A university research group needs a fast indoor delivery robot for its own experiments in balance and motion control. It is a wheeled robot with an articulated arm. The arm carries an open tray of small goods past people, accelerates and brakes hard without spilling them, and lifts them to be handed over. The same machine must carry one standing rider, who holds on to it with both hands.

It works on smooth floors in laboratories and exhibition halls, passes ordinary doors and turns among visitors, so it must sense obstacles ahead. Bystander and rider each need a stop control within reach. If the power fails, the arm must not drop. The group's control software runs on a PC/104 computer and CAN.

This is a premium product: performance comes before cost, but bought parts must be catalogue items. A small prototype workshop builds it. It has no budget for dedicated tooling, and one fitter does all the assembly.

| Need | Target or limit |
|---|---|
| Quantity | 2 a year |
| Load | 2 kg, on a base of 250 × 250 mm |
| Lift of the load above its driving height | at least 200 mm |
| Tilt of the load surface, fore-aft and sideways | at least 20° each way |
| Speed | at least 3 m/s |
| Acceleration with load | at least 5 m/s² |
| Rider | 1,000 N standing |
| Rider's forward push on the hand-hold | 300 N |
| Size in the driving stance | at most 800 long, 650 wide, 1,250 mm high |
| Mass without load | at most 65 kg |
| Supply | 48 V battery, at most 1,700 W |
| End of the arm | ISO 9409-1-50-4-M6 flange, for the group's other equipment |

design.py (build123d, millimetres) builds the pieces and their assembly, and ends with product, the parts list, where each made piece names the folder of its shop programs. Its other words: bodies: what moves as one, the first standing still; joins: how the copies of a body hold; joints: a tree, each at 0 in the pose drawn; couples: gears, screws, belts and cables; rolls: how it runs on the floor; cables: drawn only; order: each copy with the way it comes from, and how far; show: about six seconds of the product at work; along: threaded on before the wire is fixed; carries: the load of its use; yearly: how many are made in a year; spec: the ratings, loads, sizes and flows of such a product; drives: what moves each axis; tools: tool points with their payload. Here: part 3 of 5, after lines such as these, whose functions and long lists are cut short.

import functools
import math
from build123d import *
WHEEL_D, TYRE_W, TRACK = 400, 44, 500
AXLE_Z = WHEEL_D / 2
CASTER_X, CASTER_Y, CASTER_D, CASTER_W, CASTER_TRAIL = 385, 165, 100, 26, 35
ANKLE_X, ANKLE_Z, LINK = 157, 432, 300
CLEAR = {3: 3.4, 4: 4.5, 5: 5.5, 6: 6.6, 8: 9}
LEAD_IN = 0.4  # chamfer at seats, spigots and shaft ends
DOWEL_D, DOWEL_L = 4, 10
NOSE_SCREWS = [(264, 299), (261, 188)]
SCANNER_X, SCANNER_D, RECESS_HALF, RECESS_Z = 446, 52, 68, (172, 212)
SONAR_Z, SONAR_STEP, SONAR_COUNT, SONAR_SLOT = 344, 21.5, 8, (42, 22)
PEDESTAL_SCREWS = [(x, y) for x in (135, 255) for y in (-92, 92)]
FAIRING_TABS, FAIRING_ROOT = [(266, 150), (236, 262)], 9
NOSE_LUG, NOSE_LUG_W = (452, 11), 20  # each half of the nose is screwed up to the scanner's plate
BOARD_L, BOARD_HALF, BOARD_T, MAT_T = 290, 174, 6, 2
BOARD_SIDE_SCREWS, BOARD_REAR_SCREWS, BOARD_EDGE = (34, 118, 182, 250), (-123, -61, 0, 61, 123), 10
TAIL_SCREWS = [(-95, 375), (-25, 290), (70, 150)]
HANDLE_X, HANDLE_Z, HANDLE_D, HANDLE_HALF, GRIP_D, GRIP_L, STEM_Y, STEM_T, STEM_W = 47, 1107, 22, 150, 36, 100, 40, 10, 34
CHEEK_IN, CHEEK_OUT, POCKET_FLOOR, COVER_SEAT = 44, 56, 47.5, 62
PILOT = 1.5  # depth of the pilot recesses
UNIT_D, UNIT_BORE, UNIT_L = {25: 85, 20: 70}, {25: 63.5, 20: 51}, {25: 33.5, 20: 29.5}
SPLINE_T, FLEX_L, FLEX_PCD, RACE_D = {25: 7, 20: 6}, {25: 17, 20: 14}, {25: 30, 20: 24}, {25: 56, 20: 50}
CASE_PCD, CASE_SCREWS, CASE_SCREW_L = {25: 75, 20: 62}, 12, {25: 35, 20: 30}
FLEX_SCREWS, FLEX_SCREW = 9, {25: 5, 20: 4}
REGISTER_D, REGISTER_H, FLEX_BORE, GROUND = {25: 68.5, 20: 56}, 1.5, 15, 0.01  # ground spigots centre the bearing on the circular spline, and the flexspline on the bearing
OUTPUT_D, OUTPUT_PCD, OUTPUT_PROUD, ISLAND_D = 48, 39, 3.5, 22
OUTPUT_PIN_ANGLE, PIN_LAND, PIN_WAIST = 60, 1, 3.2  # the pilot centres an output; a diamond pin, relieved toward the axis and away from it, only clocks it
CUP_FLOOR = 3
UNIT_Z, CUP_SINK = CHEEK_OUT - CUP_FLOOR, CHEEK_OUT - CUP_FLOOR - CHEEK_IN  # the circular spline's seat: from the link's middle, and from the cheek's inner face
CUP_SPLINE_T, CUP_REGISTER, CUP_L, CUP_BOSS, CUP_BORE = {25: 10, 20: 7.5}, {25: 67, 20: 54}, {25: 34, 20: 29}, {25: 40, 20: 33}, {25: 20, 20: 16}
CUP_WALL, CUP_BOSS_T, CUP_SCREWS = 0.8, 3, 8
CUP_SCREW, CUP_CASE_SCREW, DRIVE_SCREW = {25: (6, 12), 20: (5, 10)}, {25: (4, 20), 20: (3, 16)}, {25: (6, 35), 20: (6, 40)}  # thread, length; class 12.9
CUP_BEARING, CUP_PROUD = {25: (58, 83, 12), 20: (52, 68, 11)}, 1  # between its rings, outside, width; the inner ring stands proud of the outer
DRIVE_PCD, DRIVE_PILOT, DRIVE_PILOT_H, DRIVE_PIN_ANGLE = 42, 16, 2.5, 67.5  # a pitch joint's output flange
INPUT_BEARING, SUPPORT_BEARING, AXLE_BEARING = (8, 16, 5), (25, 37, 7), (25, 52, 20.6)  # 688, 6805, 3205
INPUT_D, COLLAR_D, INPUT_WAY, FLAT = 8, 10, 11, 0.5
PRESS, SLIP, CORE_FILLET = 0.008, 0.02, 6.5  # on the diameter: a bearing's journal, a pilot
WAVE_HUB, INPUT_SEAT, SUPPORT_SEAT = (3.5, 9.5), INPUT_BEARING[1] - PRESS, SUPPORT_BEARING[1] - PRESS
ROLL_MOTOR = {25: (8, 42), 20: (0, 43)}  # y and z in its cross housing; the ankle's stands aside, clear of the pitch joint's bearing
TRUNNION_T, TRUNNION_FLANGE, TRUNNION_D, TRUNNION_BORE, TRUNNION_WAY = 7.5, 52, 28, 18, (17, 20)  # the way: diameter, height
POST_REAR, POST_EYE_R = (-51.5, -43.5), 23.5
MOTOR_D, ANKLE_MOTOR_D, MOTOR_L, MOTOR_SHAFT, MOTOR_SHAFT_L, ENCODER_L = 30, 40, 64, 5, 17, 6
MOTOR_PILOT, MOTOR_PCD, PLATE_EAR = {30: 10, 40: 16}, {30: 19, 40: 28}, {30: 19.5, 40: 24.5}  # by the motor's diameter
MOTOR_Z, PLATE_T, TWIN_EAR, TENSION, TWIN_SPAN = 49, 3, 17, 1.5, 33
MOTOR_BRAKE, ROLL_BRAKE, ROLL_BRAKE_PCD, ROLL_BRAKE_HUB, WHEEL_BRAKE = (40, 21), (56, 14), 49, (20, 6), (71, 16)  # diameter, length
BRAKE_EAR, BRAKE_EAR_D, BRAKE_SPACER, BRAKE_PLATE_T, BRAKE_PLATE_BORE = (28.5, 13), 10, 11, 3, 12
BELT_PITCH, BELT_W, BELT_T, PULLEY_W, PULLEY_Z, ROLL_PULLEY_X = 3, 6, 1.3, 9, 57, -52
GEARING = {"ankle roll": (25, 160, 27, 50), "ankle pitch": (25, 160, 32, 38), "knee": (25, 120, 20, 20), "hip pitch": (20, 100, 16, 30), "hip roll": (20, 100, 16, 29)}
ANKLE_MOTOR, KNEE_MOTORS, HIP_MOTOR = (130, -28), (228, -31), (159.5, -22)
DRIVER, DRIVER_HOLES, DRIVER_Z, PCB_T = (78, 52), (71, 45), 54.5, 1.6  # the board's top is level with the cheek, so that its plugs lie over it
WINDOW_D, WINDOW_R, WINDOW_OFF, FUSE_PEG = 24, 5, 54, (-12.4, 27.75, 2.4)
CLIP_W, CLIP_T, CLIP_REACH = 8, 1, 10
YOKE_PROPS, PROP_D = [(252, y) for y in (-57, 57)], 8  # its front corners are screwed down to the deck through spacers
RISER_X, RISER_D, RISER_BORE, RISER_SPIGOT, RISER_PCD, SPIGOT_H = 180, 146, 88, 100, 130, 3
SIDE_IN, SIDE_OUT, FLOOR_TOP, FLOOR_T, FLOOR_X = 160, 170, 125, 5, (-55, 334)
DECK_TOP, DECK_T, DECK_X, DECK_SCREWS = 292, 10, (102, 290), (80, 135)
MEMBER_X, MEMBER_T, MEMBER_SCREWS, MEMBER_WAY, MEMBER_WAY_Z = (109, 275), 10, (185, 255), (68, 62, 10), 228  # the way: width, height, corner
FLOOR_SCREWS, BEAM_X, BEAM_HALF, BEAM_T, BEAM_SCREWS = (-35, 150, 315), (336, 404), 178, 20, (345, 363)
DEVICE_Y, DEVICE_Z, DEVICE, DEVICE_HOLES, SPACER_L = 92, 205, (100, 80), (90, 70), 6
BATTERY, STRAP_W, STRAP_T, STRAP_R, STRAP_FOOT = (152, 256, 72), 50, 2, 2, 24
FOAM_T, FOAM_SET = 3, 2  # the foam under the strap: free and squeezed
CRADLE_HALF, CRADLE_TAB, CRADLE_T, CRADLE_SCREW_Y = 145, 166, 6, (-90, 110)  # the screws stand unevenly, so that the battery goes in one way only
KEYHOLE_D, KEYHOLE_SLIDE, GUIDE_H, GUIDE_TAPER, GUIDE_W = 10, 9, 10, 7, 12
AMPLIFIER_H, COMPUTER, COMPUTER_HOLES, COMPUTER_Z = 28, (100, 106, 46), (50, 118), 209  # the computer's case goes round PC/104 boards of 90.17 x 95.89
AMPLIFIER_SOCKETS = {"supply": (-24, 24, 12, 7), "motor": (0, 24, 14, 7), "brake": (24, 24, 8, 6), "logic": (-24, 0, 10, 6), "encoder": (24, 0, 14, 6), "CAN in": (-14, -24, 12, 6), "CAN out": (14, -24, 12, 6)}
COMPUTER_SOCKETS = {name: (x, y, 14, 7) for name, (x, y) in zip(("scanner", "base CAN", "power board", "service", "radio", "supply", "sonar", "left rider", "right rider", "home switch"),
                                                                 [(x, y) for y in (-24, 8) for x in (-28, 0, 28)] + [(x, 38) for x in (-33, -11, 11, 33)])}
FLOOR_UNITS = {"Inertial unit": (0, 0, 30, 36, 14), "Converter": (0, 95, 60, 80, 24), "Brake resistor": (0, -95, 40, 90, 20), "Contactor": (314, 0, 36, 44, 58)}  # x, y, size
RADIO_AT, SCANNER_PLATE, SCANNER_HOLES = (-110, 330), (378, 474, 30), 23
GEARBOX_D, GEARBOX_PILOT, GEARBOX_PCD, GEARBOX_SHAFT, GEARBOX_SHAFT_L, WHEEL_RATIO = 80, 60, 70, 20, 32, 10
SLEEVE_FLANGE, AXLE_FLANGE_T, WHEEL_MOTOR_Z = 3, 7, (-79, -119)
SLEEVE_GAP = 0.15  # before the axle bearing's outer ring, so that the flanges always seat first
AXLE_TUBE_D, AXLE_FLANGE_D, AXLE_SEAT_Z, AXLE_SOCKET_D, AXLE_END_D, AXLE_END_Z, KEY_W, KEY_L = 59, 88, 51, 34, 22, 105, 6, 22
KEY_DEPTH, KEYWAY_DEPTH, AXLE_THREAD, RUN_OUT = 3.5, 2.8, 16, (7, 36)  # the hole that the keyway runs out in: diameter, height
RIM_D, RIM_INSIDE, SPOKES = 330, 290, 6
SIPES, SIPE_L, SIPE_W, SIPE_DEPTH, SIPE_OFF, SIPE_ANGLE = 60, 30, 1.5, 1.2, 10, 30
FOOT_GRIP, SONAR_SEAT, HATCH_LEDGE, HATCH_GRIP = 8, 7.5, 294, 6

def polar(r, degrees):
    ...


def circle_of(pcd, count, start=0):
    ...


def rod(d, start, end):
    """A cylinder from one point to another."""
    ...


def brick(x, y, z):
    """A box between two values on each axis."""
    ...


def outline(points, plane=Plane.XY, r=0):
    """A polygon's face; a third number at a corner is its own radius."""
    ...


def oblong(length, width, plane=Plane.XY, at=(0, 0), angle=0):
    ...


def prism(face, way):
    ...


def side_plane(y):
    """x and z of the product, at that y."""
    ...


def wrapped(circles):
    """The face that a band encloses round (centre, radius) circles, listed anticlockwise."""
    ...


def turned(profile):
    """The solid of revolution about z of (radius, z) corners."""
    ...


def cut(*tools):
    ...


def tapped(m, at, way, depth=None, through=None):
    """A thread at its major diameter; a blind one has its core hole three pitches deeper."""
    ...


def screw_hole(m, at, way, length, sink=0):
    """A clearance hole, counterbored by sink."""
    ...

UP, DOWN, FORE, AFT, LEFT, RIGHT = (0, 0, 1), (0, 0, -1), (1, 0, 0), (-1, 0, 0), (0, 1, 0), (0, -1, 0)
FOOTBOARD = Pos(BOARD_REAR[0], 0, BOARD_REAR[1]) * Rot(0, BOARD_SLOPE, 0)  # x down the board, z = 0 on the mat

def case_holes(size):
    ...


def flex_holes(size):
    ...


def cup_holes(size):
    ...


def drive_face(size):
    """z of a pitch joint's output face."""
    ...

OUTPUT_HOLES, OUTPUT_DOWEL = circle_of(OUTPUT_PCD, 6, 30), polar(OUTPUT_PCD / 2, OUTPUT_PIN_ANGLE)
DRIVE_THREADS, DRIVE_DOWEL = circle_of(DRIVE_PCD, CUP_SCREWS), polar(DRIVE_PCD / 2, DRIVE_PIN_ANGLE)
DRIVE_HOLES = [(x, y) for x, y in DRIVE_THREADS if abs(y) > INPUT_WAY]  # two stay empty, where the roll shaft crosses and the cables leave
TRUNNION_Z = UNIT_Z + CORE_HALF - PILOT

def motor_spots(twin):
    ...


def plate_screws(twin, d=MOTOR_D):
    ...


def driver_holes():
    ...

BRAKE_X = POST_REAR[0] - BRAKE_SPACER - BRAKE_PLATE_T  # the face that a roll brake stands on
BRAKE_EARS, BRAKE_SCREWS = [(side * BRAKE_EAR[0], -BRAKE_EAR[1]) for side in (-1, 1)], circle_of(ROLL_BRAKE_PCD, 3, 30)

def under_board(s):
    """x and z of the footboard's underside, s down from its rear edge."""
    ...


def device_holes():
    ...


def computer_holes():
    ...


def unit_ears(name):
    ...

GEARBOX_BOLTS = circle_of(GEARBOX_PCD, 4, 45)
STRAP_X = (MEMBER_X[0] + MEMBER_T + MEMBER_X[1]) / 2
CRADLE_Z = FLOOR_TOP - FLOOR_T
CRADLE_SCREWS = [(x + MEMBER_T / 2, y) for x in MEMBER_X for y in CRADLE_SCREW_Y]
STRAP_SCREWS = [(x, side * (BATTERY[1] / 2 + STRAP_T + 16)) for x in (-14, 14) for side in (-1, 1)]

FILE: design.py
@functools.cache
def make_chassis_side():
    """x and y are the product's x and z."""
    t, beam_top = SIDE_OUT - SIDE_IN, FLOOR_TOP + BEAM_T
    edge = [(FLOOR_X[0], FLOOR_TOP), (BEAM_X[0] - 1, FLOOR_TOP), (BEAM_X[0] - 1, beam_top), (BEAM_X[1] - 4, beam_top), (BEAM_X[1] - 4, beam_top + 25, 10), (DECK_X[1] + 8, DECK_TOP, 15), (96, DECK_TOP, 5),
            under_board(BOARD_L - 8), under_board(18), (-150, 330, 40)]
    windows = [[(130, 150), (225, 150), (225, 235), (205, 268), (130, 268)], [(292, 165), (362, 165), (292, 250)], [(-88, 355), (-30, 372), (70, 315), (85, 270), (85, 175), (58, 175), (50, 245), (0, 268), (0, 305), (-88, 305)],
               [(-120, 300), (-45, 275), (-45, 250), (-75, 205)]]
    with BuildPart() as p:
        extrude(outline(edge), t, dir=UP)
        cut(*(prism(outline(corners, r=8), (0, 0, t)) for corners in windows))
        cut(rod(GEARBOX_PILOT, (0, AXLE_Z, 0), (0, AXLE_Z, t)), *(screw_hole(6, (x, AXLE_Z + z, 0), UP, t) for x, z in GEARBOX_BOLTS))
        cut(*(screw_hole(6, (x + MEMBER_T / 2, z, 0), UP, t) for x in MEMBER_X for z in MEMBER_SCREWS))
        cut(*(tapped(4, (*spot, 0), UP, through=t) for spot in (*TAIL_SCREWS, *FAIRING_TABS, NOSE_SCREWS[1])))
        cut(*(tapped(3, (RADIO_AT[0], RADIO_AT[1] + z, 0), UP, through=t) for z in unit_ears("Inertial unit")))
        cut(*(tapped(5, (x, FLOOR_TOP, t / 2), LEFT, 13) for x in FLOOR_SCREWS), *(tapped(6, (x, beam_top, t / 2), LEFT, 12) for x in BEAM_SCREWS))
        down = Plane(FOOTBOARD).z_dir * -1
        cut(*(tapped(4, (*under_board(s), t / 2), (down.X, down.Z, 0), 11) for s in BOARD_SIDE_SCREWS))
    return p.part


@functools.cache
def make_chassis_floor():
    under = FLOOR_TOP - FLOOR_T
    with BuildPart() as p:
        extrude(outline([(FLOOR_X[0], -SIDE_OUT - 3), (FLOOR_X[1], -SIDE_OUT - 3), (FLOOR_X[1], SIDE_OUT + 3), (FLOOR_X[0], SIDE_OUT + 3)], Plane.XY.offset(under), 5), FLOOR_T)
        cut(*(screw_hole(5, (x, side * (SIDE_IN + SIDE_OUT) / 2, under), UP, FLOOR_T) for x in FLOOR_SCREWS for side in (-1, 1)))
        a, b, c, d = BATTERY[0] / 2 + 1, BATTERY[1] / 2 + 3, STRAP_W / 2 + 2, BATTERY[1] / 2 + STRAP_T + STRAP_FOOT + 1.5
        half = [(a, b), (c, b), (c, d), (-c, d), (-c, b), (-a, b)]
        cut(prism(outline([(STRAP_X + side * x, side * y + KEYHOLE_SLIDE * (side > 0)) for side in (1, -1) for x, y in half], Plane.XY.offset(under), 2), (0, 0, FLOOR_T)))
        cut(*(screw_hole(5, (x, y, under), UP, FLOOR_T) for x, y in CRADLE_SCREWS))
        cut(*(tapped(3, (x, y + ear, under), UP, through=FLOOR_T) for name, (x, y, *_) in FLOOR_UNITS.items() for ear in unit_ears(name)))
        cut(*(prism(oblong(60, 8, Plane.XY.offset(under), (70, y)), (0, 0, FLOOR_T)) for y in range(-120, 121, 30)))
    return p.part


@functools.cache
def make_battery_cradle():
    """Closes the floor's opening from below. It hangs on its four loosened screws until it is slid to the left; the battery, unplugged behind the hatch, then comes down on it and slides out under the tail."""
    under, a, c = CRADLE_Z - CRADLE_T, (MEMBER_X[1] + MEMBER_T - MEMBER_X[0]) / 2 + 7, STRAP_W / 2 + 5
    half = [(a, CRADLE_HALF), (c, CRADLE_HALF), (c, CRADLE_TAB), (-c, CRADLE_TAB), (-c, CRADLE_HALF), (-a, CRADLE_HALF)]
    with BuildPart() as p:
        extrude(outline([(STRAP_X + side * x, side * y) for side in (1, -1) for x, y in half], Plane.XY.offset(under), 8), CRADLE_T)
        for x, y in CRADLE_SCREWS:
            cut(prism(oblong(KEYHOLE_SLIDE + CLEAR[5], CLEAR[5], Plane.XY.offset(under), (x, y - KEYHOLE_SLIDE / 2), 90), (0, 0, CRADLE_T)), rod(KEYHOLE_D, (x, y - KEYHOLE_SLIDE, under), (x, y - KEYHOLE_SLIDE, CRADLE_Z)))
        cut(*(tapped(4, (STRAP_X + x, y, under), UP, through=CRADLE_T) for x, y in STRAP_SCREWS))
    return p.part


@functools.cache
def make_battery_guide():
    """A tapered rim on the battery's lid, beside the strap: it leads the pack into the floor's opening."""
    x0, x1, half = STRAP_W / 2 + 2, BATTERY[0] / 2, BATTERY[1] / 2
    plan = lambda z, inset, r: outline([(x0, inset - half), (x1 - inset, inset - half, r), (x1 - inset, half - inset, r), (x0, half - inset)], Plane.XY.offset(z))
    with BuildPart() as p:
        add(Solid.make_loft([plan(0, 0, 3).outer_wire(), plan(GUIDE_H, GUIDE_TAPER, 3).outer_wire()], ruled=True))
        cut(prism(plan(0, GUIDE_W, 3), (0, 0, GUIDE_H)))
    return p.part


@functools.cache
def make_cross_member():
    """x and y are the product's y and z."""
    top = DECK_TOP - DECK_T
    with BuildPart() as p:
        extrude(outline([(-SIDE_IN, FLOOR_TOP), (SIDE_IN, FLOOR_TOP), (SIDE_IN, top), (20, top), (20, top - 10, 4), (-20, top - 10, 4), (-20, top), (-SIDE_IN, top)]), MEMBER_T)
        with BuildSketch():
            with Locations((0, MEMBER_WAY_Z)):
                RectangleRounded(*MEMBER_WAY)
            with Locations((0, FLOOR_TOP + 38)):
                RectangleRounded(MEMBER_WAY[0], 40, MEMBER_WAY[2])
        extrude(amount=MEMBER_T, mode=Mode.SUBTRACT)
        for side in (-1, 1):
            y = side * DEVICE_Y
            cut(prism(outline([(y - 34, DEVICE_Z - 50), (y + 34, DEVICE_Z - 50), (y + 34, DEVICE_Z + 50), (y - 34, DEVICE_Z + 50)], r=10), (0, 0, MEMBER_T)))
            cut(*(tapped(3, (y + a, DEVICE_Z + b, 0), UP, through=MEMBER_T) for a, b in device_holes()))
            cut(*(tapped(6, (side * SIDE_IN, z, MEMBER_T / 2), (-side, 0, 0), 12) for z in MEMBER_SCREWS))
            cut(*(tapped(6, (side * y, top, MEMBER_T / 2), RIGHT, 12) for y in DECK_SCREWS))
        cut(*(tapped(5, (y, FLOOR_TOP, MEMBER_T / 2), LEFT, 11) for y in CRADLE_SCREW_Y))
        cut(*(tapped(3, (a - DEVICE_Y, COMPUTER_Z + b, 0), UP, through=MEMBER_T) for a, b in computer_holes()))
    return p.part


DECK_BOLTS = [(x + MEMBER_T / 2, side * y) for x in MEMBER_X for y in DECK_SCREWS for side in (-1, 1)]


@functools.cache
def make_deck():
    under = DECK_TOP - DECK_T
    with BuildPart() as p:
        half = SIDE_IN - 0.5
        extrude(outline([(DECK_X[0], -half), (DECK_X[1], -half), (DECK_X[1], half), (DECK_X[0], half)], Plane.XY.offset(under), 4), DECK_T)
        cut(rod(RISER_SPIGOT + 0.3, (RISER_X, 0, under), (RISER_X, 0, DECK_TOP)), *(screw_hole(6, (RISER_X + x, y, under), UP, DECK_T) for x, y in circle_of(RISER_PCD, 8)))
        cut(*(screw_hole(6, (x, y, under), UP, DECK_T) for x, y in DECK_BOLTS), *(tapped(4, (x, y, under), UP, through=DECK_T) for x, y in PEDESTAL_SCREWS + YOKE_PROPS))
        cut(*(prism(outline([(150, side * 92), (240, side * 92), (240, side * 142), (150, side * 142)], Plane.XY.offset(under), 10), (0, 0, DECK_T)) for side in (-1, 1)))
    return p.part


SCANNER_BOLTS = [(390, -20), (390, 20)]


@functools.cache
def make_caster_beam():
    with BuildPart() as p:
        extrude(outline([(BEAM_X[0], -BEAM_HALF, 4), (BEAM_X[1], -BEAM_HALF, 12), (BEAM_X[1], BEAM_HALF, 12), (BEAM_X[0], BEAM_HALF, 4)], Plane.XY.offset(FLOOR_TOP)), BEAM_T)
        for side in (-1, 1):
            cut(tapped(12, (CASTER_X, side * CASTER_Y, FLOOR_TOP), UP, through=BEAM_T), *(screw_hole(6, (x, side * (SIDE_IN + SIDE_OUT) / 2, FLOOR_TOP), UP, BEAM_T) for x in BEAM_SCREWS))
            cut(prism(oblong(96, 28, Plane.XY.offset(FLOOR_TOP), (sum(BEAM_X) / 2, side * 88), 90), (0, 0, BEAM_T)))
        cut(*(tapped(4, (x, y, FLOOR_TOP + BEAM_T), DOWN, 9) for x, y in SCANNER_BOLTS))
    return p.part


SCANNER_Z = FLOOR_TOP + BEAM_T + 5
SCANNER_SCREWS = [(SCANNER_X + x, y) for x, y in ((-SCANNER_HOLES, -SCANNER_HOLES), (SCANNER_HOLES, SCANNER_HOLES), (-SCANNER_HOLES, SCANNER_HOLES), (SCANNER_HOLES, -SCANNER_HOLES))]


@functools.cache
def make_scanner_plate():
    x0, x1, half = SCANNER_PLATE
    z = FLOOR_TOP + BEAM_T
    with BuildPart() as p:
        extrude(outline([(x0, -half), (x1, -half), (x1, half), (x0, half)], Plane.XY.offset(z), 5), SCANNER_Z - z)
        cut(*(screw_hole(4, (x, y, z), UP, 5) for x, y in SCANNER_BOLTS), *(tapped(3, (x, y, z), UP, through=5) for x, y in SCANNER_SCREWS))
        cut(*(tapped(4, (NOSE_LUG[0], side * NOSE_LUG[1], z), UP, through=5) for side in (-1, 1)))
    return p.part


@functools.cache
def make_battery_strap():
    """A hat of sheet; z = 0 on the battery's cradle."""
    a, top, t, r = BATTERY[1] / 2, BATTERY[2] + FOAM_SET, STRAP_T, STRAP_R
    half = [(a + t + STRAP_FOOT, 0), (a + t + STRAP_FOOT, t), (a + t, t, r), (a + t, top + t, r + t)]
    inner = [(a, top, r), (a, 0, r + t)]
    flip = lambda corners: [(-c[0], *c[1:]) for c in reversed(corners)]
    with BuildPart() as p:
        extrude(outline([*half, *flip(half), *flip(inner), *inner], Plane.YZ), STRAP_W / 2, both=True)
        cut(*(screw_hole(4, (x, y, 0), UP, t) for x, y in STRAP_SCREWS))
    return p.part


BOARD_SCREWS = [(s, side * (SIDE_IN + SIDE_OUT) / 2) for s in BOARD_SIDE_SCREWS for side in (-1, 1)] + [(BOARD_EDGE, y) for y in BOARD_REAR_SCREWS]


def board_outline(z):
    return outline([(0, -BOARD_HALF, 8), (BOARD_L, -BOARD_HALF, 3), (BOARD_L, BOARD_HALF, 3), (0, BOARD_HALF, 8)], Plane.XY.offset(z))


@functools.cache
def make_footboard():
    under = -MAT_T - BOARD_T
    with BuildPart() as p:
        extrude(board_outline(under), BOARD_T)
        cut(*(screw_hole(4, (s, y, under), UP, BOARD_T) if y else tapped(4, (s, y, under), UP, through=BOARD_T) for s, y in BOARD_SCREWS))
    return p.part


@functools.cache
def make_mat():
    with BuildPart() as p:
        extrude(board_outline(-MAT_T), MAT_T)
        cut(*(rod(8.2, (s, y, -MAT_T), (s, y, 0)) for s, y in BOARD_SCREWS))
    return p.part


# A wheel drive's frame: z = 0 on the chassis side's inner face, z outward.
AXLE_SHOULDER = AXLE_SEAT_Z + AXLE_BEARING[2]
KEY_Z = (GEARBOX_SHAFT_L - 2 - KEY_L / 2, AXLE_END_Z - 5 - KEY_L / 2)


def key_seat(d, z):
    """DIN 6885 A, 6 x 6."""
    return prism(oblong(KEY_L, KEY_W, Plane.YZ.offset(d / 2 - KEY_DEPTH), (0, z), 90), (KEY_W, 0, 0))


def keyway(d, z):
    return brick((0, d / 2 + KEYWAY_DEPTH), (-KEY_W / 2, KEY_W / 2), z)


HOUSING_Z = SIDE_OUT - SIDE_IN + SLEEVE_FLANGE


@functools.cache
def make_axle_housing():
    bore, tube, top = AXLE_BEARING[1] / 2, AXLE_TUBE_D / 2, HOUSING_Z + AXLE_FLANGE_T
    with BuildPart() as p:
        add(turned([(bore + LEAD_IN, HOUSING_Z), (AXLE_FLANGE_D / 2, HOUSING_Z), (AXLE_FLANGE_D / 2, top), (tube, top), (tube, AXLE_SHOULDER + 2.4),
                    (bore - 4, AXLE_SHOULDER + 2.4), (bore - 4, AXLE_SHOULDER), (bore, AXLE_SHOULDER), (bore, HOUSING_Z + LEAD_IN)]))
        cut(*(screw_hole(6, (x, y, HOUSING_Z), UP, AXLE_FLANGE_T) for x, y in GEARBOX_BOLTS))
    return p.part

@functools.cache
def make_bearing_sleeve():
    """Centres the axle housing on the chassis side, and shuts the bearing's outer ring in against its lip. Its flange lies under the housing's, so the plate's thickness doesn't count."""
    face, r, pilot, top = SIDE_OUT - SIDE_IN, AXLE_BEARING[1] / 2 - 0.02, GEARBOX_PILOT / 2 - 0.02, AXLE_SEAT_Z - SLEEVE_GAP
    bore = AXLE_BEARING[1] / 2 - 3.5
    with BuildPart() as p:
        add(turned([(bore, 5), (pilot - LEAD_IN, 5), (pilot, 5 + LEAD_IN), (pilot, face), (AXLE_FLANGE_D / 2, face), (AXLE_FLANGE_D / 2, HOUSING_Z), (r, HOUSING_Z), (r, top - LEAD_IN), (r - LEAD_IN, top), (bore, top)]))
        cut(*(screw_hole(6, (x, y, face), UP, SLEEVE_FLANGE) for x, y in GEARBOX_BOLTS))
    return p.part


AXLE_BORE_Z = (6, 40)


@functools.cache
def make_axle():
    socket, journal, end, bore = AXLE_SOCKET_D / 2, (AXLE_BEARING[0] + PRESS) / 2, (AXLE_END_D - SLIP) / 2, GEARBOX_SHAFT / 2
    mouth, floor = AXLE_BORE_Z
    with BuildPart() as p:
        add(turned([(0, floor), (bore, floor), (bore, mouth + LEAD_IN), (bore + LEAD_IN, mouth), (socket, mouth), (socket, AXLE_SEAT_Z), (journal, AXLE_SEAT_Z), (journal, AXLE_SHOULDER - 0.2 - LEAD_IN),
                    (journal - LEAD_IN, AXLE_SHOULDER - 0.2), (end, AXLE_SHOULDER - 0.2), (end, AXLE_END_Z - LEAD_IN), (end - LEAD_IN, AXLE_END_Z), (0, AXLE_END_Z)]))
        cut(keyway(GEARBOX_SHAFT, (mouth, GEARBOX_SHAFT_L + 1)), key_seat(AXLE_END_D, KEY_Z[1]), tapped(8, (0, 0, AXLE_END_Z), DOWN, AXLE_THREAD))
        cut(rod(RUN_OUT[0], (0, 0, RUN_OUT[1]), (AXLE_SOCKET_D, 0, RUN_OUT[1])))
    return p.part


# ================================================================ circuit boards
def bare_board(size, holes, *pegs):
    with BuildPart() as p:
        with BuildSketch():
            RectangleRounded(*size, 2)
            with Locations(*holes):
                Circle(3.2 / 2, mode=Mode.SUBTRACT)
            for x, y, d in pegs:
                with Locations((x, y)):
                    Circle(d / 2, mode=Mode.SUBTRACT)
        extrude(amount=PCB_T)
    return p.part


@functools.cache
def make_driver_board():
    return bare_board(DRIVER, driver_holes())


@functools.cache
def make_power_board():
    return bare_board(DEVICE, device_holes(), FUSE_PEG)


# ================================================================ bought parts, modelled to their sizes
def solid_of(*profiles, less=()):
    with BuildPart() as p:
        add([turned(profile) for profile in profiles])
        if less:
            cut(*less)
    return p.part


def ring(bore, outside, z0, z1):
    return [(bore / 2, z0), (outside / 2, z0), (outside / 2, z1), (bore / 2, z1)]


def hex_socket(across, z0, z1):
    return prism(outline([polar(across / math.sqrt(3), 60 * k) for k in range(6)], Plane.XY.offset(z0)), (0, 0, z1 - z0))


def shank(m, length):
    return [(0, -length), (0.38 * m, -length), (m / 2, 0.12 * m - length)]


@functools.cache
def make_screw(kind, m, length):
    if kind == "ISO4762":
        head, key = {3: (5.5, 2.5), 4: (7, 3), 5: (8.5, 4), 6: (10, 5)}[m]
        return solid_of([*shank(m, length), (m / 2, 0), (head / 2, 0), (head / 2, 0.9 * m), (head / 2 - 0.08 * m, m), (0, m)], less=[hex_socket(key, 0.45 * m, m)])
    if kind == "ISO7380":
        head, key = {3: (5.7, 2), 4: (7.6, 2.5), 8: (14, 5)}[m]
        return solid_of([*shank(m, length), (m / 2, 0), (head / 2, 0), (head / 2, 0.08 * m), (0.36 * head, 0.38 * m), (0.22 * head, 0.55 * m), (0, 0.55 * m)], less=[hex_socket(key, 0.2 * m, m)])
    if kind == "ISO10642":
        return solid_of([*shank(m, length), (m / 2, -0.62 * m), (1.12 * m, 0), (0, 0)], less=[hex_socket(0.6 * m, -0.38 * m, 0)])
    return solid_of([*shank(m, length), (m / 2, 0), (0, 0)], less=[hex_socket(m / 2, -0.5 * m, 0)])


@functools.cache
def make_dowel(d, length):
    return solid_of([(0, 0), (0.4 * d, 0), (d / 2, 0.1 * d), (d / 2, length - 0.1 * d), (0.4 * d, length), (0, length)])


@functools.cache
def make_diamond_pin():
    """A round shank to press in, and a head that bears on two lands, at +y and -y."""
    r, neck, land, waist = DOWEL_D / 2, DOWEL_L / 2, PIN_LAND / 2, PIN_WAIST / 2
    head = r - SLIP / 2
    crest = math.sqrt(head**2 - land**2)
    relief = [(land, crest), (waist, 0), (land, -crest), (land, -DOWEL_D), (DOWEL_D, 0), (land, DOWEL_D)]
    return solid_of([(0, 0), (r - LEAD_IN, 0), (r, LEAD_IN), (r, neck), (head, neck), (head, DOWEL_L - LEAD_IN), (head - LEAD_IN, DOWEL_L), (0, DOWEL_L)],
                    less=[prism(outline(relief, Plane.XY.offset(neck)), (0, 0, neck)).moved(Rot(0, 0, turn)) for turn in (0, 180)])


@functools.cache
def make_ring(bore, outside, z0, z1):
    return solid_of(ring(bore, outside, z0, z1))


@functools.cache
def make_bearing_ring(sizes, outer):
    bore, outside, width = sizes
    split = bore + 0.32 * (outside - bore)
    return solid_of(ring(split + 0.1, outside, 0, width) if outer else ring(bore, split, 0, width))


@functools.cache
def make_circular_spline(size):
    bore, r, spigot, face = UNIT_BORE[size] / 2, UNIT_D[size] / 2, (REGISTER_D[size] - GROUND) / 2, SPLINE_T[size]
    profile = [(bore, 0), (r, 0), (r, face), (spigot, face), (spigot, face + REGISTER_H - LEAD_IN), (spigot - LEAD_IN, face + REGISTER_H), (bore, face + REGISTER_H)]
    return solid_of(profile, less=[screw_hole(3, (x, y, 0), UP, 8) for x, y in case_holes(size)])


@functools.cache
def make_flexspline(size):
    r, end, boss = UNIT_BORE[size] / 2 - 0.1, FLEX_L[size], FLEX_PCD[size] / 2 + 4.5
    cup = [(r - 0.8, 0.5), (r, 0.5), (r, end - 0.6), (boss, end - 0.6), (boss, end), (FLEX_BORE / 2, end), (FLEX_BORE / 2, end - 3), (boss, end - 3), (boss, end - 1.4), (r - 0.8, end - 1.4)]
    return solid_of(cup, less=[screw_hole(FLEX_SCREW[size], (x, y, end), DOWN, 3) for x, y in flex_holes(size)])


def d_bore(d, z0, z1, flat_from):
    return rod(d, (0, 0, z0), (0, 0, z1)) - brick((d / 2 - FLAT, d), (-d, d), (flat_from, z1))


@functools.cache
def make_wave_generator(size):
    r, top, (hub, tip) = UNIT_BORE[size] / 2 - 0.95, SPLINE_T[size] + 0.3, WAVE_HUB
    return solid_of([(0, hub), (13, hub), (13, 0.8), (r, 0.8), (r, top), (7, top), (7, tip), (0, tip)], less=[d_bore(INPUT_D + 0.03, hub, tip, hub + 1)])


@functools.cache
def make_roller_outer(size):
    end, skirt, race = UNIT_L[size] - OUTPUT_PROUD, REGISTER_D[size] / 2, RACE_D[size] / 2 + 0.05
    profile = [(skirt, SPLINE_T[size]), (UNIT_D[size] / 2, SPLINE_T[size]), (UNIT_D[size] / 2, end), (race, end), (race, FLEX_L[size] + 1), (skirt, FLEX_L[size] + 1)]
    return solid_of(profile, less=[screw_hole(3, (x, y, end), DOWN, end, 3) for x, y in case_holes(size)])


def roller_threads(size):
    return [(FLEX_SCREW[size], (x, y, FLEX_L[size]), UP, 7.6) for x, y in flex_holes(size)] + [(5, (x, y, UNIT_L[size]), DOWN, 11) for x, y in OUTPUT_HOLES]


@functools.cache
def make_roller_inner(size):
    end, r, face, spigot = UNIT_L[size], OUTPUT_D / 2 - 0.01, FLEX_L[size], (FLEX_BORE - GROUND) / 2
    profile = [(5, face - 2.5), (spigot - LEAD_IN, face - 2.5), (spigot, face - 2.5 + LEAD_IN), (spigot, face), (RACE_D[size] / 2, face), (RACE_D[size] / 2, end - OUTPUT_PROUD), (r, end - OUTPUT_PROUD), (r, end), (5, end)]
    return solid_of(profile, less=[*(tapped(m, at, way, through=depth) for m, at, way, depth in roller_threads(size)), rod(DOWEL_D, (*OUTPUT_DOWEL, end), (*OUTPUT_DOWEL, end - DOWEL_L / 2))])


@functools.cache
def make_cup_spline(size):
    bore, r, spigot, face = UNIT_BORE[size] / 2, UNIT_D[size] / 2, (CUP_REGISTER[size] - GROUND) / 2, CUP_SPLINE_T[size]
    profile = [(bore, 0), (r, 0), (r, face), (spigot, face), (spigot, face + SPIGOT_H - LEAD_IN), (spigot - LEAD_IN, face + SPIGOT_H), (bore, face + SPIGOT_H)]
    return solid_of(profile, less=[screw_hole(CUP_CASE_SCREW[size][0], (x, y, 0), UP, face) for x, y in case_holes(size)])


@functools.cache
def make_cup(size):
    r, end, boss, bore = UNIT_BORE[size] / 2 - 0.1, CUP_L[size], CUP_BOSS[size] / 2, CUP_BORE[size] / 2
    floor = end - CUP_BOSS_T
    cup = [(r - CUP_WALL, 0.5), (r, 0.5), (r, floor + CUP_WALL), (boss, floor + CUP_WALL), (boss, end), (bore, end), (bore, floor), (r - CUP_WALL, floor)]
    return solid_of(cup, less=[screw_hole(CUP_SCREW[size][0], (x, y, end), DOWN, CUP_BOSS_T) for x, y in cup_holes(size)])


@functools.cache
def make_cup_wave_generator(size):
    """Its plug is dished, to pass over the input bearings' seat."""
    r, top, (hub, tip) = UNIT_BORE[size] / 2 - 0.95, CUP_SPLINE_T[size] + 0.3, (z + CUP_SINK - PILOT for z in WAVE_HUB)
    dish = ISLAND_D / 2 + 2
    profile = [(0, hub), (dish, hub), (dish, 0.8), (r, 0.8), (r, top), (dish + 3, top), (dish + 3, hub + 3), (7, hub + 3), (7, tip), (0, tip)]
    return solid_of(profile, less=[d_bore(INPUT_D + 0.03, hub, tip, hub + 1)])


def cup_case_threads(size):
    m, length = CUP_CASE_SCREW[size]
    return [(m, (x, y, CUP_SPLINE_T[size]), UP, length - CUP_FLOOR - CUP_SPLINE_T[size] + 2) for x, y in case_holes(size)]


@functools.cache
def make_cup_roller_skirt(size):
    """Comes fast to the bearing's outer ring, and reaches over the cup to the circular spline."""
    bore, r, foot, end = CUP_REGISTER[size] / 2, CUP_BEARING[size][1] / 2, CUP_SPLINE_T[size], CUP_L[size] - CUP_PROUD
    return solid_of([(bore, foot), (r, foot), (r, end), (bore, end)], less=[tapped(m, at, way, through=depth) for m, at, way, depth in cup_case_threads(size)])


@functools.cache
def make_cup_roller_outer(size):
    race, r, foot, end = CUP_BEARING[size][0] / 2 + 0.05, CUP_BEARING[size][1] / 2, CUP_L[size] - CUP_PROUD, drive_face(size) - CUP_PROUD
    return solid_of([(race, foot), (r, foot), (r, end), (race, end)])


def cup_roller_threads(size):
    depth = CUP_BEARING[size][2] - 2
    return [(CUP_SCREW[size][0], (x, y, CUP_L[size]), UP, depth) for x, y in cup_holes(size)] + [(DRIVE_SCREW[size][0], (x, y, drive_face(size)), DOWN, depth) for x, y in DRIVE_THREADS]


@functools.cache
def make_cup_roller_inner(size):
    face, end, r, spigot, pilot = CUP_L[size], drive_face(size), CUP_BEARING[size][0] / 2, (CUP_BORE[size] - GROUND) / 2, DRIVE_PILOT / 2
    tip, floor = face - DRIVE_PILOT_H, end - DRIVE_PILOT_H - 0.5
    profile = [(5, tip), (spigot - LEAD_IN, tip), (spigot, tip + LEAD_IN), (spigot, face), (r, face), (r, end), (pilot + LEAD_IN, end), (pilot, end - LEAD_IN), (pilot, floor), (5, floor)]
    return solid_of(profile, less=[*(tapped(m, at, way, through=depth) for m, at, way, depth in cup_roller_threads(size)), rod(DOWEL_D, (*DRIVE_DOWEL, end), (*DRIVE_DOWEL, end - DOWEL_L / 2))])


def motor_threads(d):
    return [(3, (x, y, 0), DOWN, 5) for x, y in circle_of(MOTOR_PCD[d], 3)]


MOTOR_END = -MOTOR_L - ENCODER_L


@functools.cache
def make_motor(d):
    r, way, pilot = d / 2, MOTOR_SHAFT / 2 + 0.03, MOTOR_PILOT[d] / 2
    case = [(way, 1.5), (pilot, 1.5), (pilot, 0), (r, 0), (r, -MOTOR_L), (way, -MOTOR_L), (way, 7 - MOTOR_L), (d / 4, 7 - MOTOR_L), (d / 4, -8), (way, -8)]
    return solid_of(case, less=[tapped(m, at, way, through=depth) for m, at, way, depth in motor_threads(d)])


@functools.cache
def make_rotor(d, braked=False):
    r, magnet, end = MOTOR_SHAFT / 2, d / 4 - 0.5, MOTOR_END + 2 - MOTOR_BRAKE[1] * braked
    profile = [(0, MOTOR_SHAFT_L), (r, MOTOR_SHAFT_L), (r, -8.1), (magnet, -8.1), (magnet, 7.1 - MOTOR_L), (r, 7.1 - MOTOR_L), (r, end), (0, end)]
    return solid_of(profile, less=[brick((r - FLAT, r), (-r, r), (6, MOTOR_SHAFT_L))])


@functools.cache
def make_encoder(d):
    return solid_of(ring(6, d, MOTOR_END, -MOTOR_L))


@functools.cache
def make_motor_brake():
    r, neck, end = MOTOR_BRAKE[0] / 2, MOTOR_D / 2, MOTOR_END - MOTOR_BRAKE[1]
    return solid_of([(3, MOTOR_END), (neck, MOTOR_END), (neck, MOTOR_END - 1), (r, MOTOR_END - 1), (r, end + 1), (r - 1, end), (3, end)])


@functools.cache
def make_roll_brake():
    r, length, bore = ROLL_BRAKE[0] / 2, ROLL_BRAKE[1], ROLL_BRAKE_HUB[0] / 2 + 0.1
    return solid_of([(bore, 0), (r, 0), (r, length - 1), (r - 1, length), (bore, length)], less=[screw_hole(3, (*spot, length), DOWN, length, 3) for spot in BRAKE_SCREWS])


@functools.cache
def make_roll_brake_hub():
    d, length = ROLL_BRAKE_HUB
    return solid_of([(0, 1), (d / 2, 1), (d / 2, 1 + length), (0, 1 + length)], less=[d_bore(INPUT_D, 1, 1 + length, 1)])


PITCH_BOSS, ROLL_BOSS = PULLEY_Z - CHEEK_IN - 2 * INPUT_BEARING[2], POST_REAR[1] - SUPPORT_BEARING[2] - ROLL_PULLEY_X  # the hub reaches the bearing


def pulley_r(teeth):
    return round(teeth * BELT_PITCH / math.pi / 2 - 0.38, 2)


def pulley_thread(teeth, bore):
    return [(3, (pulley_r(teeth), 0, PULLEY_W / 2), AFT, pulley_r(teeth) - bore / 2 + FLAT)]


@functools.cache
def make_pulley(teeth, bore, boss=0):
    """Only a motor's pulley has flanges: the belt is looped over that, and slid sideways on to the other."""
    r = pulley_r(teeth)
    with BuildPart() as p:
        with BuildSketch():
            Circle(r)
            with PolarLocations(r - 0.3, teeth, 180 / teeth):
                Circle(0.85, mode=Mode.SUBTRACT)
        extrude(amount=PULLEY_W)
        if boss:
            add(rod(COLLAR_D, (0, 0, -boss), (0, 0, 0)))
        else:
            add([rod(2 * r + 4, (0, 0, z), (0, 0, z + 1)) for z in (0, PULLEY_W - 1)])
        cut(d_bore(bore, -boss, PULLEY_W, 0.5), *(tapped(m, at, way, through=depth) for m, at, way, depth in pulley_thread(teeth, bore)))
    return p.part


def belt_path(wheels, grow):
    """The face that a belt encloses round (x, y, teeth) wheels."""
    return wrapped([(Vector(x, y), pulley_r(teeth) + grow) for x, y, teeth in wheels])


def belt_wheels(joint):
    """In the motor plate's frame."""
    size, _, small, large = GEARING[joint]
    if joint == "knee":
        return [(*motor_spots(True)[1], small), (*motor_spots(True)[0], small), (LINK - KNEE_MOTORS[0], KNEE_MOTORS[1], large)]
    if joint.endswith("roll"):
        return [(0, 0, small), (-ROLL_MOTOR[size][1], -ROLL_MOTOR[size][0], large)]
    span = {"ankle pitch": math.hypot(*ANKLE_MOTOR), "hip pitch": math.hypot(HIP_MOTOR[0] - LINK, HIP_MOTOR[1])}[joint]
    return [(0, 0, small), (-span, 0, large)]


def belt_length(joint):
    return BELT_PITCH * round(belt_path(belt_wheels(joint), 0.38).outer_wire().length / BELT_PITCH)


@functools.cache
def make_belt(joint):
    """The belt's back; its teeth lie in the pulleys' grooves"""
    with BuildPart() as p:
        extrude(belt_path(belt_wheels(joint), BELT_T), BELT_W, dir=UP)
        extrude(belt_path(belt_wheels(joint), 0), BELT_W, dir=UP, mode=Mode.SUBTRACT)
    return p.part


@functools.cache
def make_cable_clip(d):
    """A P-clip on z = 0: its screw at the origin, its loop toward +y."""
    with BuildPart() as p:
        with BuildSketch(Plane.YZ):
            with Locations((CLIP_REACH, d / 2 + CLIP_T)):
                Circle(d / 2 + CLIP_T)
            with Locations((-CLIP_W / 2, 0)):
                Rectangle(CLIP_REACH + CLIP_W / 2, 2 * CLIP_T, align=Align.MIN)
            with Locations((CLIP_REACH, d / 2 + CLIP_T)):
                Circle(d / 2, mode=Mode.SUBTRACT)
        extrude(amount=CLIP_W / 2, both=True)
        cut(screw_hole(3, (0, 0, 0), UP, 2 * CLIP_T))
    return p.part


@functools.cache
def make_battery_foam():
    with BuildPart() as p:
        Box(STRAP_W - 4, BATTERY[1] - 20, FOAM_T, align=(Align.CENTER, Align.CENTER, Align.MAX))
    return p.part


GEARBOX_THREADS = [(6, (x, y, 0), DOWN, 12) for x, y in GEARBOX_BOLTS]


@functools.cache
def make_wheel_gearbox():
    r, pilot, way = GEARBOX_D / 2, GEARBOX_PILOT / 2 - 0.01, GEARBOX_SHAFT / 2 + 0.03
    case = [(way, 3), (pilot, 3), (pilot, 0), (r, 0), (r, -60), (45, -62), (45, WHEEL_MOTOR_Z[0]), (12, WHEEL_MOTOR_Z[0]), (12, -58), (31, -58), (31, -24), (way, -24)]
    return solid_of(case, less=[tapped(m, at, way, through=depth) for m, at, way, depth in GEARBOX_THREADS])


@functools.cache
def make_gearbox_output():
    r = GEARBOX_SHAFT / 2 - 0.005
    return solid_of([(0, GEARBOX_SHAFT_L), (r - 0.5, GEARBOX_SHAFT_L), (r, GEARBOX_SHAFT_L - 0.5), (r, -24.1), (30, -24.1), (30, -57.9), (7.5, -57.9), (7.5, -36), (0, -36)], less=[key_seat(GEARBOX_SHAFT, KEY_Z[0])])


WHEEL_BRAKE_Z = WHEEL_MOTOR_Z[1] - ENCODER_L


@functools.cache
def make_wheel_motor():
    front, rear = WHEEL_MOTOR_Z
    return solid_of([(7.03, front), (45, front), (45, rear), (7.03, rear), (7.03, rear + 6), (28, rear + 6), (28, front - 6), (7.03, front - 6)])


@functools.cache
def make_wheel_rotor():
    front, rear, end = WHEEL_MOTOR_Z[0] - 6.1, WHEEL_MOTOR_Z[1] + 6.1, WHEEL_BRAKE_Z - WHEEL_BRAKE[1] + 2
    return solid_of([(0, -37), (7, -37), (7, front), (27.5, front), (27.5, rear), (7, rear), (7, end), (0, end)])


@functools.cache
def make_wheel_encoder():
    return solid_of(ring(15, WHEEL_BRAKE[0], WHEEL_BRAKE_Z, WHEEL_MOTOR_Z[1]))


@functools.cache
def make_wheel_brake():
    r, end = WHEEL_BRAKE[0] / 2, WHEEL_BRAKE_Z - WHEEL_BRAKE[1]
    return solid_of([(7.5, WHEEL_BRAKE_Z), (r, WHEEL_BRAKE_Z), (r, end + 1), (r - 1, end), (7.5, end)])


@functools.cache
def make_key():
    with BuildPart() as p:
        extrude(oblong(KEY_L, KEY_W), KEY_W)
    return p.part


WHEEL_Z = TRACK / 2 - SIDE_IN


@functools.cache
def make_wheel():
    """A cast wheel with swept spokes."""
    rim, inside, z = RIM_D / 2, RIM_INSIDE / 2, WHEEL_Z
    with BuildPart() as p:
        add(turned([(inside, z - 7), (rim - 6, z - 16), (rim, z - 16), (rim, z - 13), (rim - 7, z - 13), (rim - 7, z + 13), (rim, z + 13), (rim, z + 16), (rim - 6, z + 16), (inside, z + 7)]))
        add(turned([(0, AXLE_SHOULDER), (16.5, AXLE_SHOULDER), (16.5, AXLE_SHOULDER + 4), (32, AXLE_SHOULDER + 4), (32, AXLE_END_Z - 3), (18, AXLE_END_Z + 1), (0, AXLE_END_Z + 1)]))
        with BuildSketch(Plane.XY.offset(z - 5)):
            with BuildLine(mode=Mode.PRIVATE) as spoke:
                ThreePointArc(polar(28, -22), polar(90, -12), polar(inside + 1, 6))
            with PolarLocations(0, SPOKES, 108):
                SlotArc(spoke.wire(), 17)
        extrude(amount=10)
        cut(rod(AXLE_END_D, (0, 0, 60), (0, 0, 120)), keyway(AXLE_END_D, (60, 120)))
    return p.part


@functools.cache
def make_tyre():
    rim, z, r = RIM_D / 2, WHEEL_Z, TYRE_W / 2
    with BuildPart() as p:
        with BuildSketch(Plane.XZ):
            with Locations((WHEEL_D / 2 - r, z)):
                Circle(r)
            with Locations((rim / 2, z)):
                Rectangle(rim, 60, mode=Mode.SUBTRACT)
            with Locations((rim - 3, z)):
                Rectangle(8, 26)
        revolve(axis=Axis.Z)
        # The tread: slanted grooves on each side of a plain crown.
        core = Solid.make_torus(WHEEL_D / 2 - r, r - SIPE_DEPTH).moved(Pos(0, 0, z))
        for side in (-1, 1):
            at = Pos(WHEEL_D / 2, 0, z + side * SIPE_OFF) * Rot(side * SIPE_ANGLE, 0, 0)
            groove = brick((-16, 1), (-SIPE_L / 2, SIPE_L / 2), (-SIPE_W / 2, SIPE_W / 2)).moved(at) - core
            with PolarLocations(0, SIPES, 90 + side * 90 / SIPES):
                cut(groove)
    return p.part


@functools.cache
def make_reflector():
    with BuildPart() as p:
        extrude(oblong(70, 28, Plane.XY.offset(WHEEL_Z + 5), polar(122, 118), 28), 7, taper=20)
    return p.part


# A caster's frame: on the floor under its swivel axis, the wheel toward +x.
CASTER_HOOD = 112


@functools.cache
def make_caster_stem():
    return solid_of([(0, CASTER_HOOD - 9), (6, CASTER_HOOD - 9), (6, CASTER_HOOD), (16, CASTER_HOOD), (16, FLOOR_TOP), (6, FLOOR_TOP), (6, FLOOR_TOP + 18), (0, FLOOR_TOP + 18)])


@functools.cache
def make_caster_fork():
    hub, half, top = CASTER_D / 2, CASTER_W / 2 + 6, CASTER_HOOD - 0.1
    with BuildPart() as p:
        with BuildSketch(side_plane(0)):
            with BuildLine():
                Line((-22, top), (20, top))
                ThreePointArc((20, top), (44, 84), (CASTER_TRAIL + 17, hub))
                ThreePointArc((CASTER_TRAIL + 17, hub), (CASTER_TRAIL + 6, hub - 17), (CASTER_TRAIL - 14, hub - 12))
                ThreePointArc((CASTER_TRAIL - 14, hub - 12), (-8, 72), (-22, top))
            make_face()
        extrude(amount=half, both=True)
        fillet([e for e in p.edges() if abs(e.center().Y) > half - 0.1 and e.center().Z < top - 1], 3)
        cut(rod(CASTER_D + 4, (CASTER_TRAIL, -CASTER_W / 2 - 0.5, hub), (CASTER_TRAIL, CASTER_W / 2 + 0.5, hub)), rod(12.1, (0, 0, CASTER_HOOD - 9.1), (0, 0, top)))
        add(rod(8, (CASTER_TRAIL, -half + 2, hub), (CASTER_TRAIL, half - 2, hub)))
    return p.part


@functools.cache
def make_caster_wheel():
    w = CASTER_W / 2
    return solid_of([(4.05, -w), (33, -w), (35, 2 - w), (37, 2 - w), (39, -w + 0.5), (41, -w + 0.5), (41, w - 0.5), (39, w - 0.5), (37, w - 2), (35, w - 2), (33, w), (4.05, w)])


@functools.cache
def make_caster_tread():
    w = CASTER_W / 2 - 1
    return solid_of([(41, -w), (CASTER_D / 2, -w, 7), (CASTER_D / 2, w, 7), (41, w)])


@functools.cache
def make_grip():
    r, bore = GRIP_D / 2, HANDLE_D / 2
    return solid_of([(bore, -GRIP_L), (r - 2, -GRIP_L), (r - 3, -50), (r + 2, -14), (r + 2, 0, 10), (0, 0), (0, -6), (bore, -6)])


@functools.cache
def make_cased(length, width, height, holes=(), ear=0, sockets=()):
    """A boxed unit on z = 0, on a 3 mm base with its screw holes."""
    with BuildPart() as p:
        inset = 20 if holes and not ear else 0
        extrude(outline([(x * (length - inset) / 2, y * width / 2) for x, y in ((-1, -1), (1, -1), (1, 1), (-1, 1))], r=3), height)
        fillet(p.edges().group_by(Axis.Z)[-1], 2.5)
        if holes:
            extrude(outline([(x * length / 2, y * (width / 2 + ear)) for x, y in ((-1, -1), (1, -1), (1, 1), (-1, 1))], r=3), 3)
            cut(*(screw_hole(3, (x, y, 0), UP, 3) for x, y in holes))
        for x, y, w, h in sockets:
            cut(prism(outline([(x - w / 2, y - h / 2), (x + w / 2, y - h / 2), (x + w / 2, y + h / 2 - 2), (x + w / 2 - 2, y + h / 2), (x - w / 2, y + h / 2)], Plane.XY.offset(height)), (0, 0, -6)))
    return p.part


def make_wheel_amplifier():
    return make_cased(*DEVICE, AMPLIFIER_H, tuple(device_holes()), sockets=tuple(AMPLIFIER_SOCKETS.values()))


def make_computer():
    return make_cased(*COMPUTER, tuple(computer_holes()), 12, tuple(COMPUTER_SOCKETS.values()))


def make_floor_unit(name):
    return make_cased(*FLOOR_UNITS[name][2:], tuple((0, y) for y in unit_ears(name)), 10)


@functools.cache
def make_scanner():
    r = SCANNER_D / 2
    with BuildPart() as p:
        Box(56, 56, 5, align=(Align.CENTER, Align.CENTER, Align.MIN))
        add(turned([(0, 0), (r, 0), (r, 36), (r - 3, 38), (r - 8, 66), (0, 66)]))
        cut(*(screw_hole(3, (x - SCANNER_X, y, 0), UP, 5) for x, y in SCANNER_SCREWS))
    return p.part


@functools.cache
def make_sonar():
    with BuildPart() as p:
        extrude(oblong(SONAR_SLOT[0] - 0.4, SONAR_SLOT[1] - 0.4, Plane.XY.offset(-SONAR_SEAT)), 2.5)
    return p.part


@functools.cache
def make_transducer():
    return solid_of([(0, 0), (5.5, 0), (5.5, 3), (3.5, 3), (3.5, 2.2), (0, 2.2)])


@functools.cache
def make_panel_part(head, height):
    """For a 22 mm panel hole; z = 0 on the panel's face."""
    return solid_of([(0, -40), (11, -40), (11, 0), (15, 0), (15, 4), (11, 4), (11, height - 8), (head / 2, height - 8), (head / 2, height, 4), (0, height)])


# ================================================================ where every copy stands, and the order in which it goes in
PLACES, BODIES, BOARDS, JOINS, JOINTS, COUPLES, DRIVES = {}, {"base": []}, {}, [], [], [], []


def place(piece, body, at=Pos()):
    PLACES.setdefault(piece, []).append(at)
    BODIES.setdefault(body, []).append(copy := f"{piece}-{len(PLACES[piece])}")
    return copy


def way_of(at, sign=1):
    return [round(sign * v, 6) for v in Plane(at).z_dir]


def put(copies, way=UP, travel=60):
    return {"put": [copies] if isinstance(copies, str) else copies, "from": list(way), "travel": travel}


def group(name, steps, way, travel):
    return [{"group": name, "steps": steps}, put("@" + name, way, travel)]


SCREW_NAMES = {"ISO4762": "Cap screw", "ISO7380": "Button screw", "ISO10642": "Countersunk screw", "ISO4026": "Set screw"}
FASTENERS = {}


def screws(m, length, body, at, spots, z=0.0, kind="ISO4762", clear=6, locked=False):
    """Screws at spots of a frame, their heads bearing at z and facing its +z."""
    piece = f"{SCREW_NAMES[kind]} M{m}x{length}" + ", thread lock" * locked
    FASTENERS[piece] = f"{kind} M{m}x{length}"
    return put([place(piece, body, at * Pos(x, y, z)) for x, y in spots], way_of(at), length + clear)


def pressed(piece, body, at, spots, z, host, travel=14):
    copies = [place(piece, body, at * Pos(x, y, z)) for x, y in spots]
    JOINS.extend([copy, host, "press"] for copy in copies)
    return put(copies, way_of(at), travel)


def dowels(body, at, spots, host):
    """Pressed half into a face at the frame's z = 0."""
    return pressed("Dowel", body, at, spots, -DOWEL_L / 2, host)


def bearing(name, at, outer_body, housing, inner_body, shaft, way, travel=20):
    outer, inner = place(name + " outer", outer_body, at), place(name + " inner", inner_body, at)
    JOINS.extend([[outer, housing, "press"], [inner, shaft, "press"]])
    return put([outer, inner], way, travel)


def hinge(name, on, moves, at, axis, **more):
    JOINTS.append({"name": name, "type": "hinge", "on": on, "moves": moves, "at": list(at.position), "axis": list(axis), **more})


FLIP = Rot(180, 0, 0)
UNDER, ON_LEFT, ON_RIGHT = FLIP, Rot(-90, 0, 0), Rot(90, 0, 0)
MOTOR_RATED, GEAR_EFFICIENCY = {30: 0.13, 40: 0.24}, 0.78  # N m continuous at 5 A, by diameter; for a moment, at the driver's 17 A, they give 0.46 and 0.82


def title(joint, part):
    return f"{joint.capitalize()} {part}"


def set_name(joint, part):
    size, ratio = GEARING[joint][:2]
    return f"{part} {size} i{ratio}" + ("" if joint.endswith("roll") else " cup")


def diamond_pin(body, at, pcd, angle, face, host):
    return pressed("Diamond pin", body, at * Rot(0, 0, angle), [(pcd / 2, 0)], face - DOWEL_L / 2, host)


def flat_unit(joint, case_at, out_at, carrier, driven, flex, spline):
    """A roll joint's set is built on its output bearing, and screwed down through it."""
    size, back = GEARING[joint][0], way_of(case_at, -1)
    outer, inner = place(f"Roller bearing {size} outer", carrier, case_at), place(f"Roller bearing {size} inner", driven, out_at)
    unit = [put([outer, inner]), put(flex, back, 25), screws(FLEX_SCREW[size], 10, driven, out_at * FLIP, flex_holes(size), 3 - FLEX_L[size], clear=16),
            put(spline, back, 25), diamond_pin(driven, out_at, OUTPUT_PCD, OUTPUT_PIN_ANGLE, UNIT_L[size], inner)]
    return [*group(joint + " reducer", unit, way_of(case_at), 20), screws(3, CASE_SCREW_L[size], carrier, case_at, case_holes(size), UNIT_L[size] - OUTPUT_PROUD - 3)]


def cup_unit(joint, case_at, out_at, carrier, driven, flex, spline):
    """A pitch joint's set is built on its output bearing, and drawn into the cheek by screws from outside."""
    size, back = GEARING[joint][0], way_of(case_at, -1)
    skirt, outer = (place(f"Roller bearing {size} cup {part}", carrier, case_at) for part in ("skirt", "outer"))
    inner = place(f"Roller bearing {size} cup inner", driven, out_at)
    unit = [put([skirt, outer, inner]), put(flex, back, 30), screws(*CUP_SCREW[size], driven, out_at * FLIP, cup_holes(size), CUP_BOSS_T - CUP_L[size], clear=CUP_L[size], locked=True),
            put(spline, back, 25), diamond_pin(driven, out_at, DRIVE_PCD, DRIVE_PIN_ANGLE, drive_face(size), inner)]
    return [*group(joint + " reducer", unit, way_of(case_at), 25), screws(*CUP_CASE_SCREW[size], carrier, case_at * FLIP, case_holes(size), CUP_FLOOR)]


def reducer(joint, case_at, out_at, carrier, driven, host, rear_bearing=None):
    """A joint's input shaft, reducer and output bearing, on the piece that carries them."""
    ratio, spin, way = GEARING[joint][1], joint + " input", way_of(case_at)
    unit, shaft_at = (flat_unit, case_at) if rear_bearing else (cup_unit, case_at * Pos(0, 0, CUP_SINK - PILOT))
    shaft = place(title(joint, "shaft") if rear_bearing else "Pitch shaft", spin, shaft_at)
    deep, near = (shaft_at * Pos(0, 0, PILOT - k * INPUT_BEARING[2]) for k in (2, 1))
    first = bearing("Input bearing", rear_bearing or deep, carrier, host, spin, shaft, way_of(case_at, -1 if rear_bearing else 1))
    second = bearing("Input bearing", near, carrier, host, spin, shaft, way)
    steps = [first, put(shaft, way, 130), second] if rear_bearing else [first, second, put(shaft, way, 40)]
    wave, flex, spline = place(set_name(joint, "Wave generator"), spin, case_at), place(set_name(joint, "Flexspline"), driven, out_at), place(set_name(joint, "Circular spline"), carrier, case_at)
    JOINS.append([wave, shaft, "glue"])  # the flat drives it; retaining compound takes up the play
    COUPLES.append({"follows": spin, "drive": joint, "ratio": ratio if joint.startswith("ankle") else -ratio, "between": [wave, flex], "unit": True})
    return [*steps, put(wave, way, 20), *unit(joint, case_at, out_at, carrier, driven, flex, spline)]


def pulley(piece, teeth, bore, body, at):
    copy = place(piece, body, at)
    screw = at * Plane((bore / 2 - FLAT + 4, 0, PULLEY_W / 2), z_dir=FORE).location
    return copy, [put(copy, way_of(at), 30), screws(3, 4, body, screw, [(0, 0)], kind="ISO4026", clear=round(pulley_r(teeth)))]


def belt_drive(joint, at, carrier, axis, lift, peak, speed):
    """Motors on their plate, pulleys and belt; the frame is the motor plate's, lift the pulleys' height over it."""
    size, ratio, small, large = GEARING[joint]
    twin, way = joint == "knee", way_of(at)
    wheel = at * Pos(*belt_wheels(joint)[-1][:2], lift)
    flat = wheel.inverse() * PLACES[set_name(joint, "Wave generator")][-1] * Pos(1, 0, 0)
    big, later = pulley(title(joint, "pulley"), large, INPUT_D, joint + " input", wheel * Rot(0, 0, math.degrees(math.atan2(flat.position.Y, flat.position.X))))
    hinge(joint + " input", carrier, joint + " input", wheel, axis)
    belt = place(title(joint, "belt"), carrier, at * Pos(0, 0, lift + (PULLEY_W - BELT_W) / 2))
    d, kind = (ANKLE_MOTOR_D, "Ankle motor") if joint == "ankle pitch" else (MOTOR_D, "Braked motor")
    plate = "Knee motor plate" if twin else "Ankle motor plate" if d == ANKLE_MOTOR_D else "Motor plate"
    unit, roll = [put(place(plate, carrier, at), way, 20)], joint.endswith("roll")
    fixing, motors = screws(3, 8, carrier, at, plate_screws(twin, d), PLATE_T), []
    for k, spot in enumerate(motor_spots(twin)):
        spin, face = f"{joint} rotor {k + 1}" if twin else joint + " rotor", at * Pos(*spot)
        shaft, braked = face * Rot(0, 0, 180 if twin else 0), not roll and k == twin
        case, rotor, *rear = (kind, kind + " rotor", kind + " encoder", kind + " brake") if braked else ("Motor", "Rotor", "Encoder")
        motor = [place(case, carrier, face), place(rotor, spin, shaft), *(place(piece, carrier, face) for piece in rear)]
        motors += [put(motor, way_of(at, -1), 25), screws(3, 6, carrier, face, circle_of(MOTOR_PCD[d], 3), PLATE_T, "ISO7380")]
        little, steps = pulley(f"Motor pulley {small}", small, MOTOR_SHAFT, spin, shaft * Pos(0, 0, lift))
        later += steps
        hinge(spin, carrier, spin, face, axis)
        COUPLES.append({"follows": spin, "drive": joint + " input", "between": [little, big], "belt": belt})
        if k == twin:
            rated = MOTOR_RATED[d] * (1 + twin) * ratio * large / small * GEAR_EFFICIENCY
            DRIVES.append({"joint": joint, "by": motor[:2], "rated": round(rated), "peak": peak, "speed": speed, "brake": True})
    mounting = [*group(joint + " motor", unit + motors, way, 95), fixing] if roll else [*unit, fixing, *motors]  # a brake doesn't pass the cheek's slot: its motor comes from inside
    return [*mounting, *later, {"put": [belt], "in_place": "wound"}]  # the endless belt is laid over the pulleys, then the plate is drawn back

def roll_brake(joint, at, outside):
    """On two spacers behind the rear post; at is the cross housing's frame."""
    post, face = (at * Plane((x, 0, 0), RIGHT, AFT).location for x in (POST_REAR[0], BRAKE_X))
    flat = face.inverse() * PLACES[title(joint, "shaft")][-1] * Pos(1, 0, 0)
    hub = place("Roll brake hub", joint + " input", face * Rot(0, 0, math.degrees(math.atan2(flat.position.Y, flat.position.X))))
    JOINS.append([hub, title(joint, "shaft") + "-1", "glue"])  # the flat carries the torque; retaining compound keeps it on
    return [put([place("Brake spacer", outside, post * Pos(*spot)) for spot in BRAKE_EARS], AFT, 20), put(place("Brake plate", outside, post * Pos(0, 0, BRAKE_SPACER)), AFT, 20),
            screws(3, 20, outside, face, BRAKE_EARS), put([place("Roll brake", outside, face), hub], AFT, 20), screws(3, 14, outside, face, BRAKE_SCREWS, ROLL_BRAKE[1] - 3)]


def bush(piece, body, at, host, way=None):
    JOINS.append([copy := place(piece, body, at), host, "glue"])
    return put(copy, way or way_of(at), 20)


def trunnion(joint, out_at, driven):
    size, at = GEARING[joint][0], out_at * Pos(0, 0, TRUNNION_Z)
    copy = place("Trunnion", driven, at)
    lined = [put(copy), bush("Saddle bush", driven, at, copy, way_of(at * Rot(0, 90, 0))), bush("Trunnion bush", driven, out_at * Pos(0, 0, UNIT_Z + CHEEK_IN + SUPPORT_BEARING[2]), copy)]
    return copy, [*group(joint + " trunnion", lined, way_of(out_at), 15), screws(*DRIVE_SCREW[size], driven, out_at, DRIVE_HOLES, TRUNNION_Z + TRUNNION_T)]


def home_switch(piece, body, at, host, length):
    """Screwed in to its gap; the glue is a removable thread-locker"""
    JOINS.append([copy := place(piece, body, at), host, "glue"])
    return put(copy, way_of(at), length + 6)
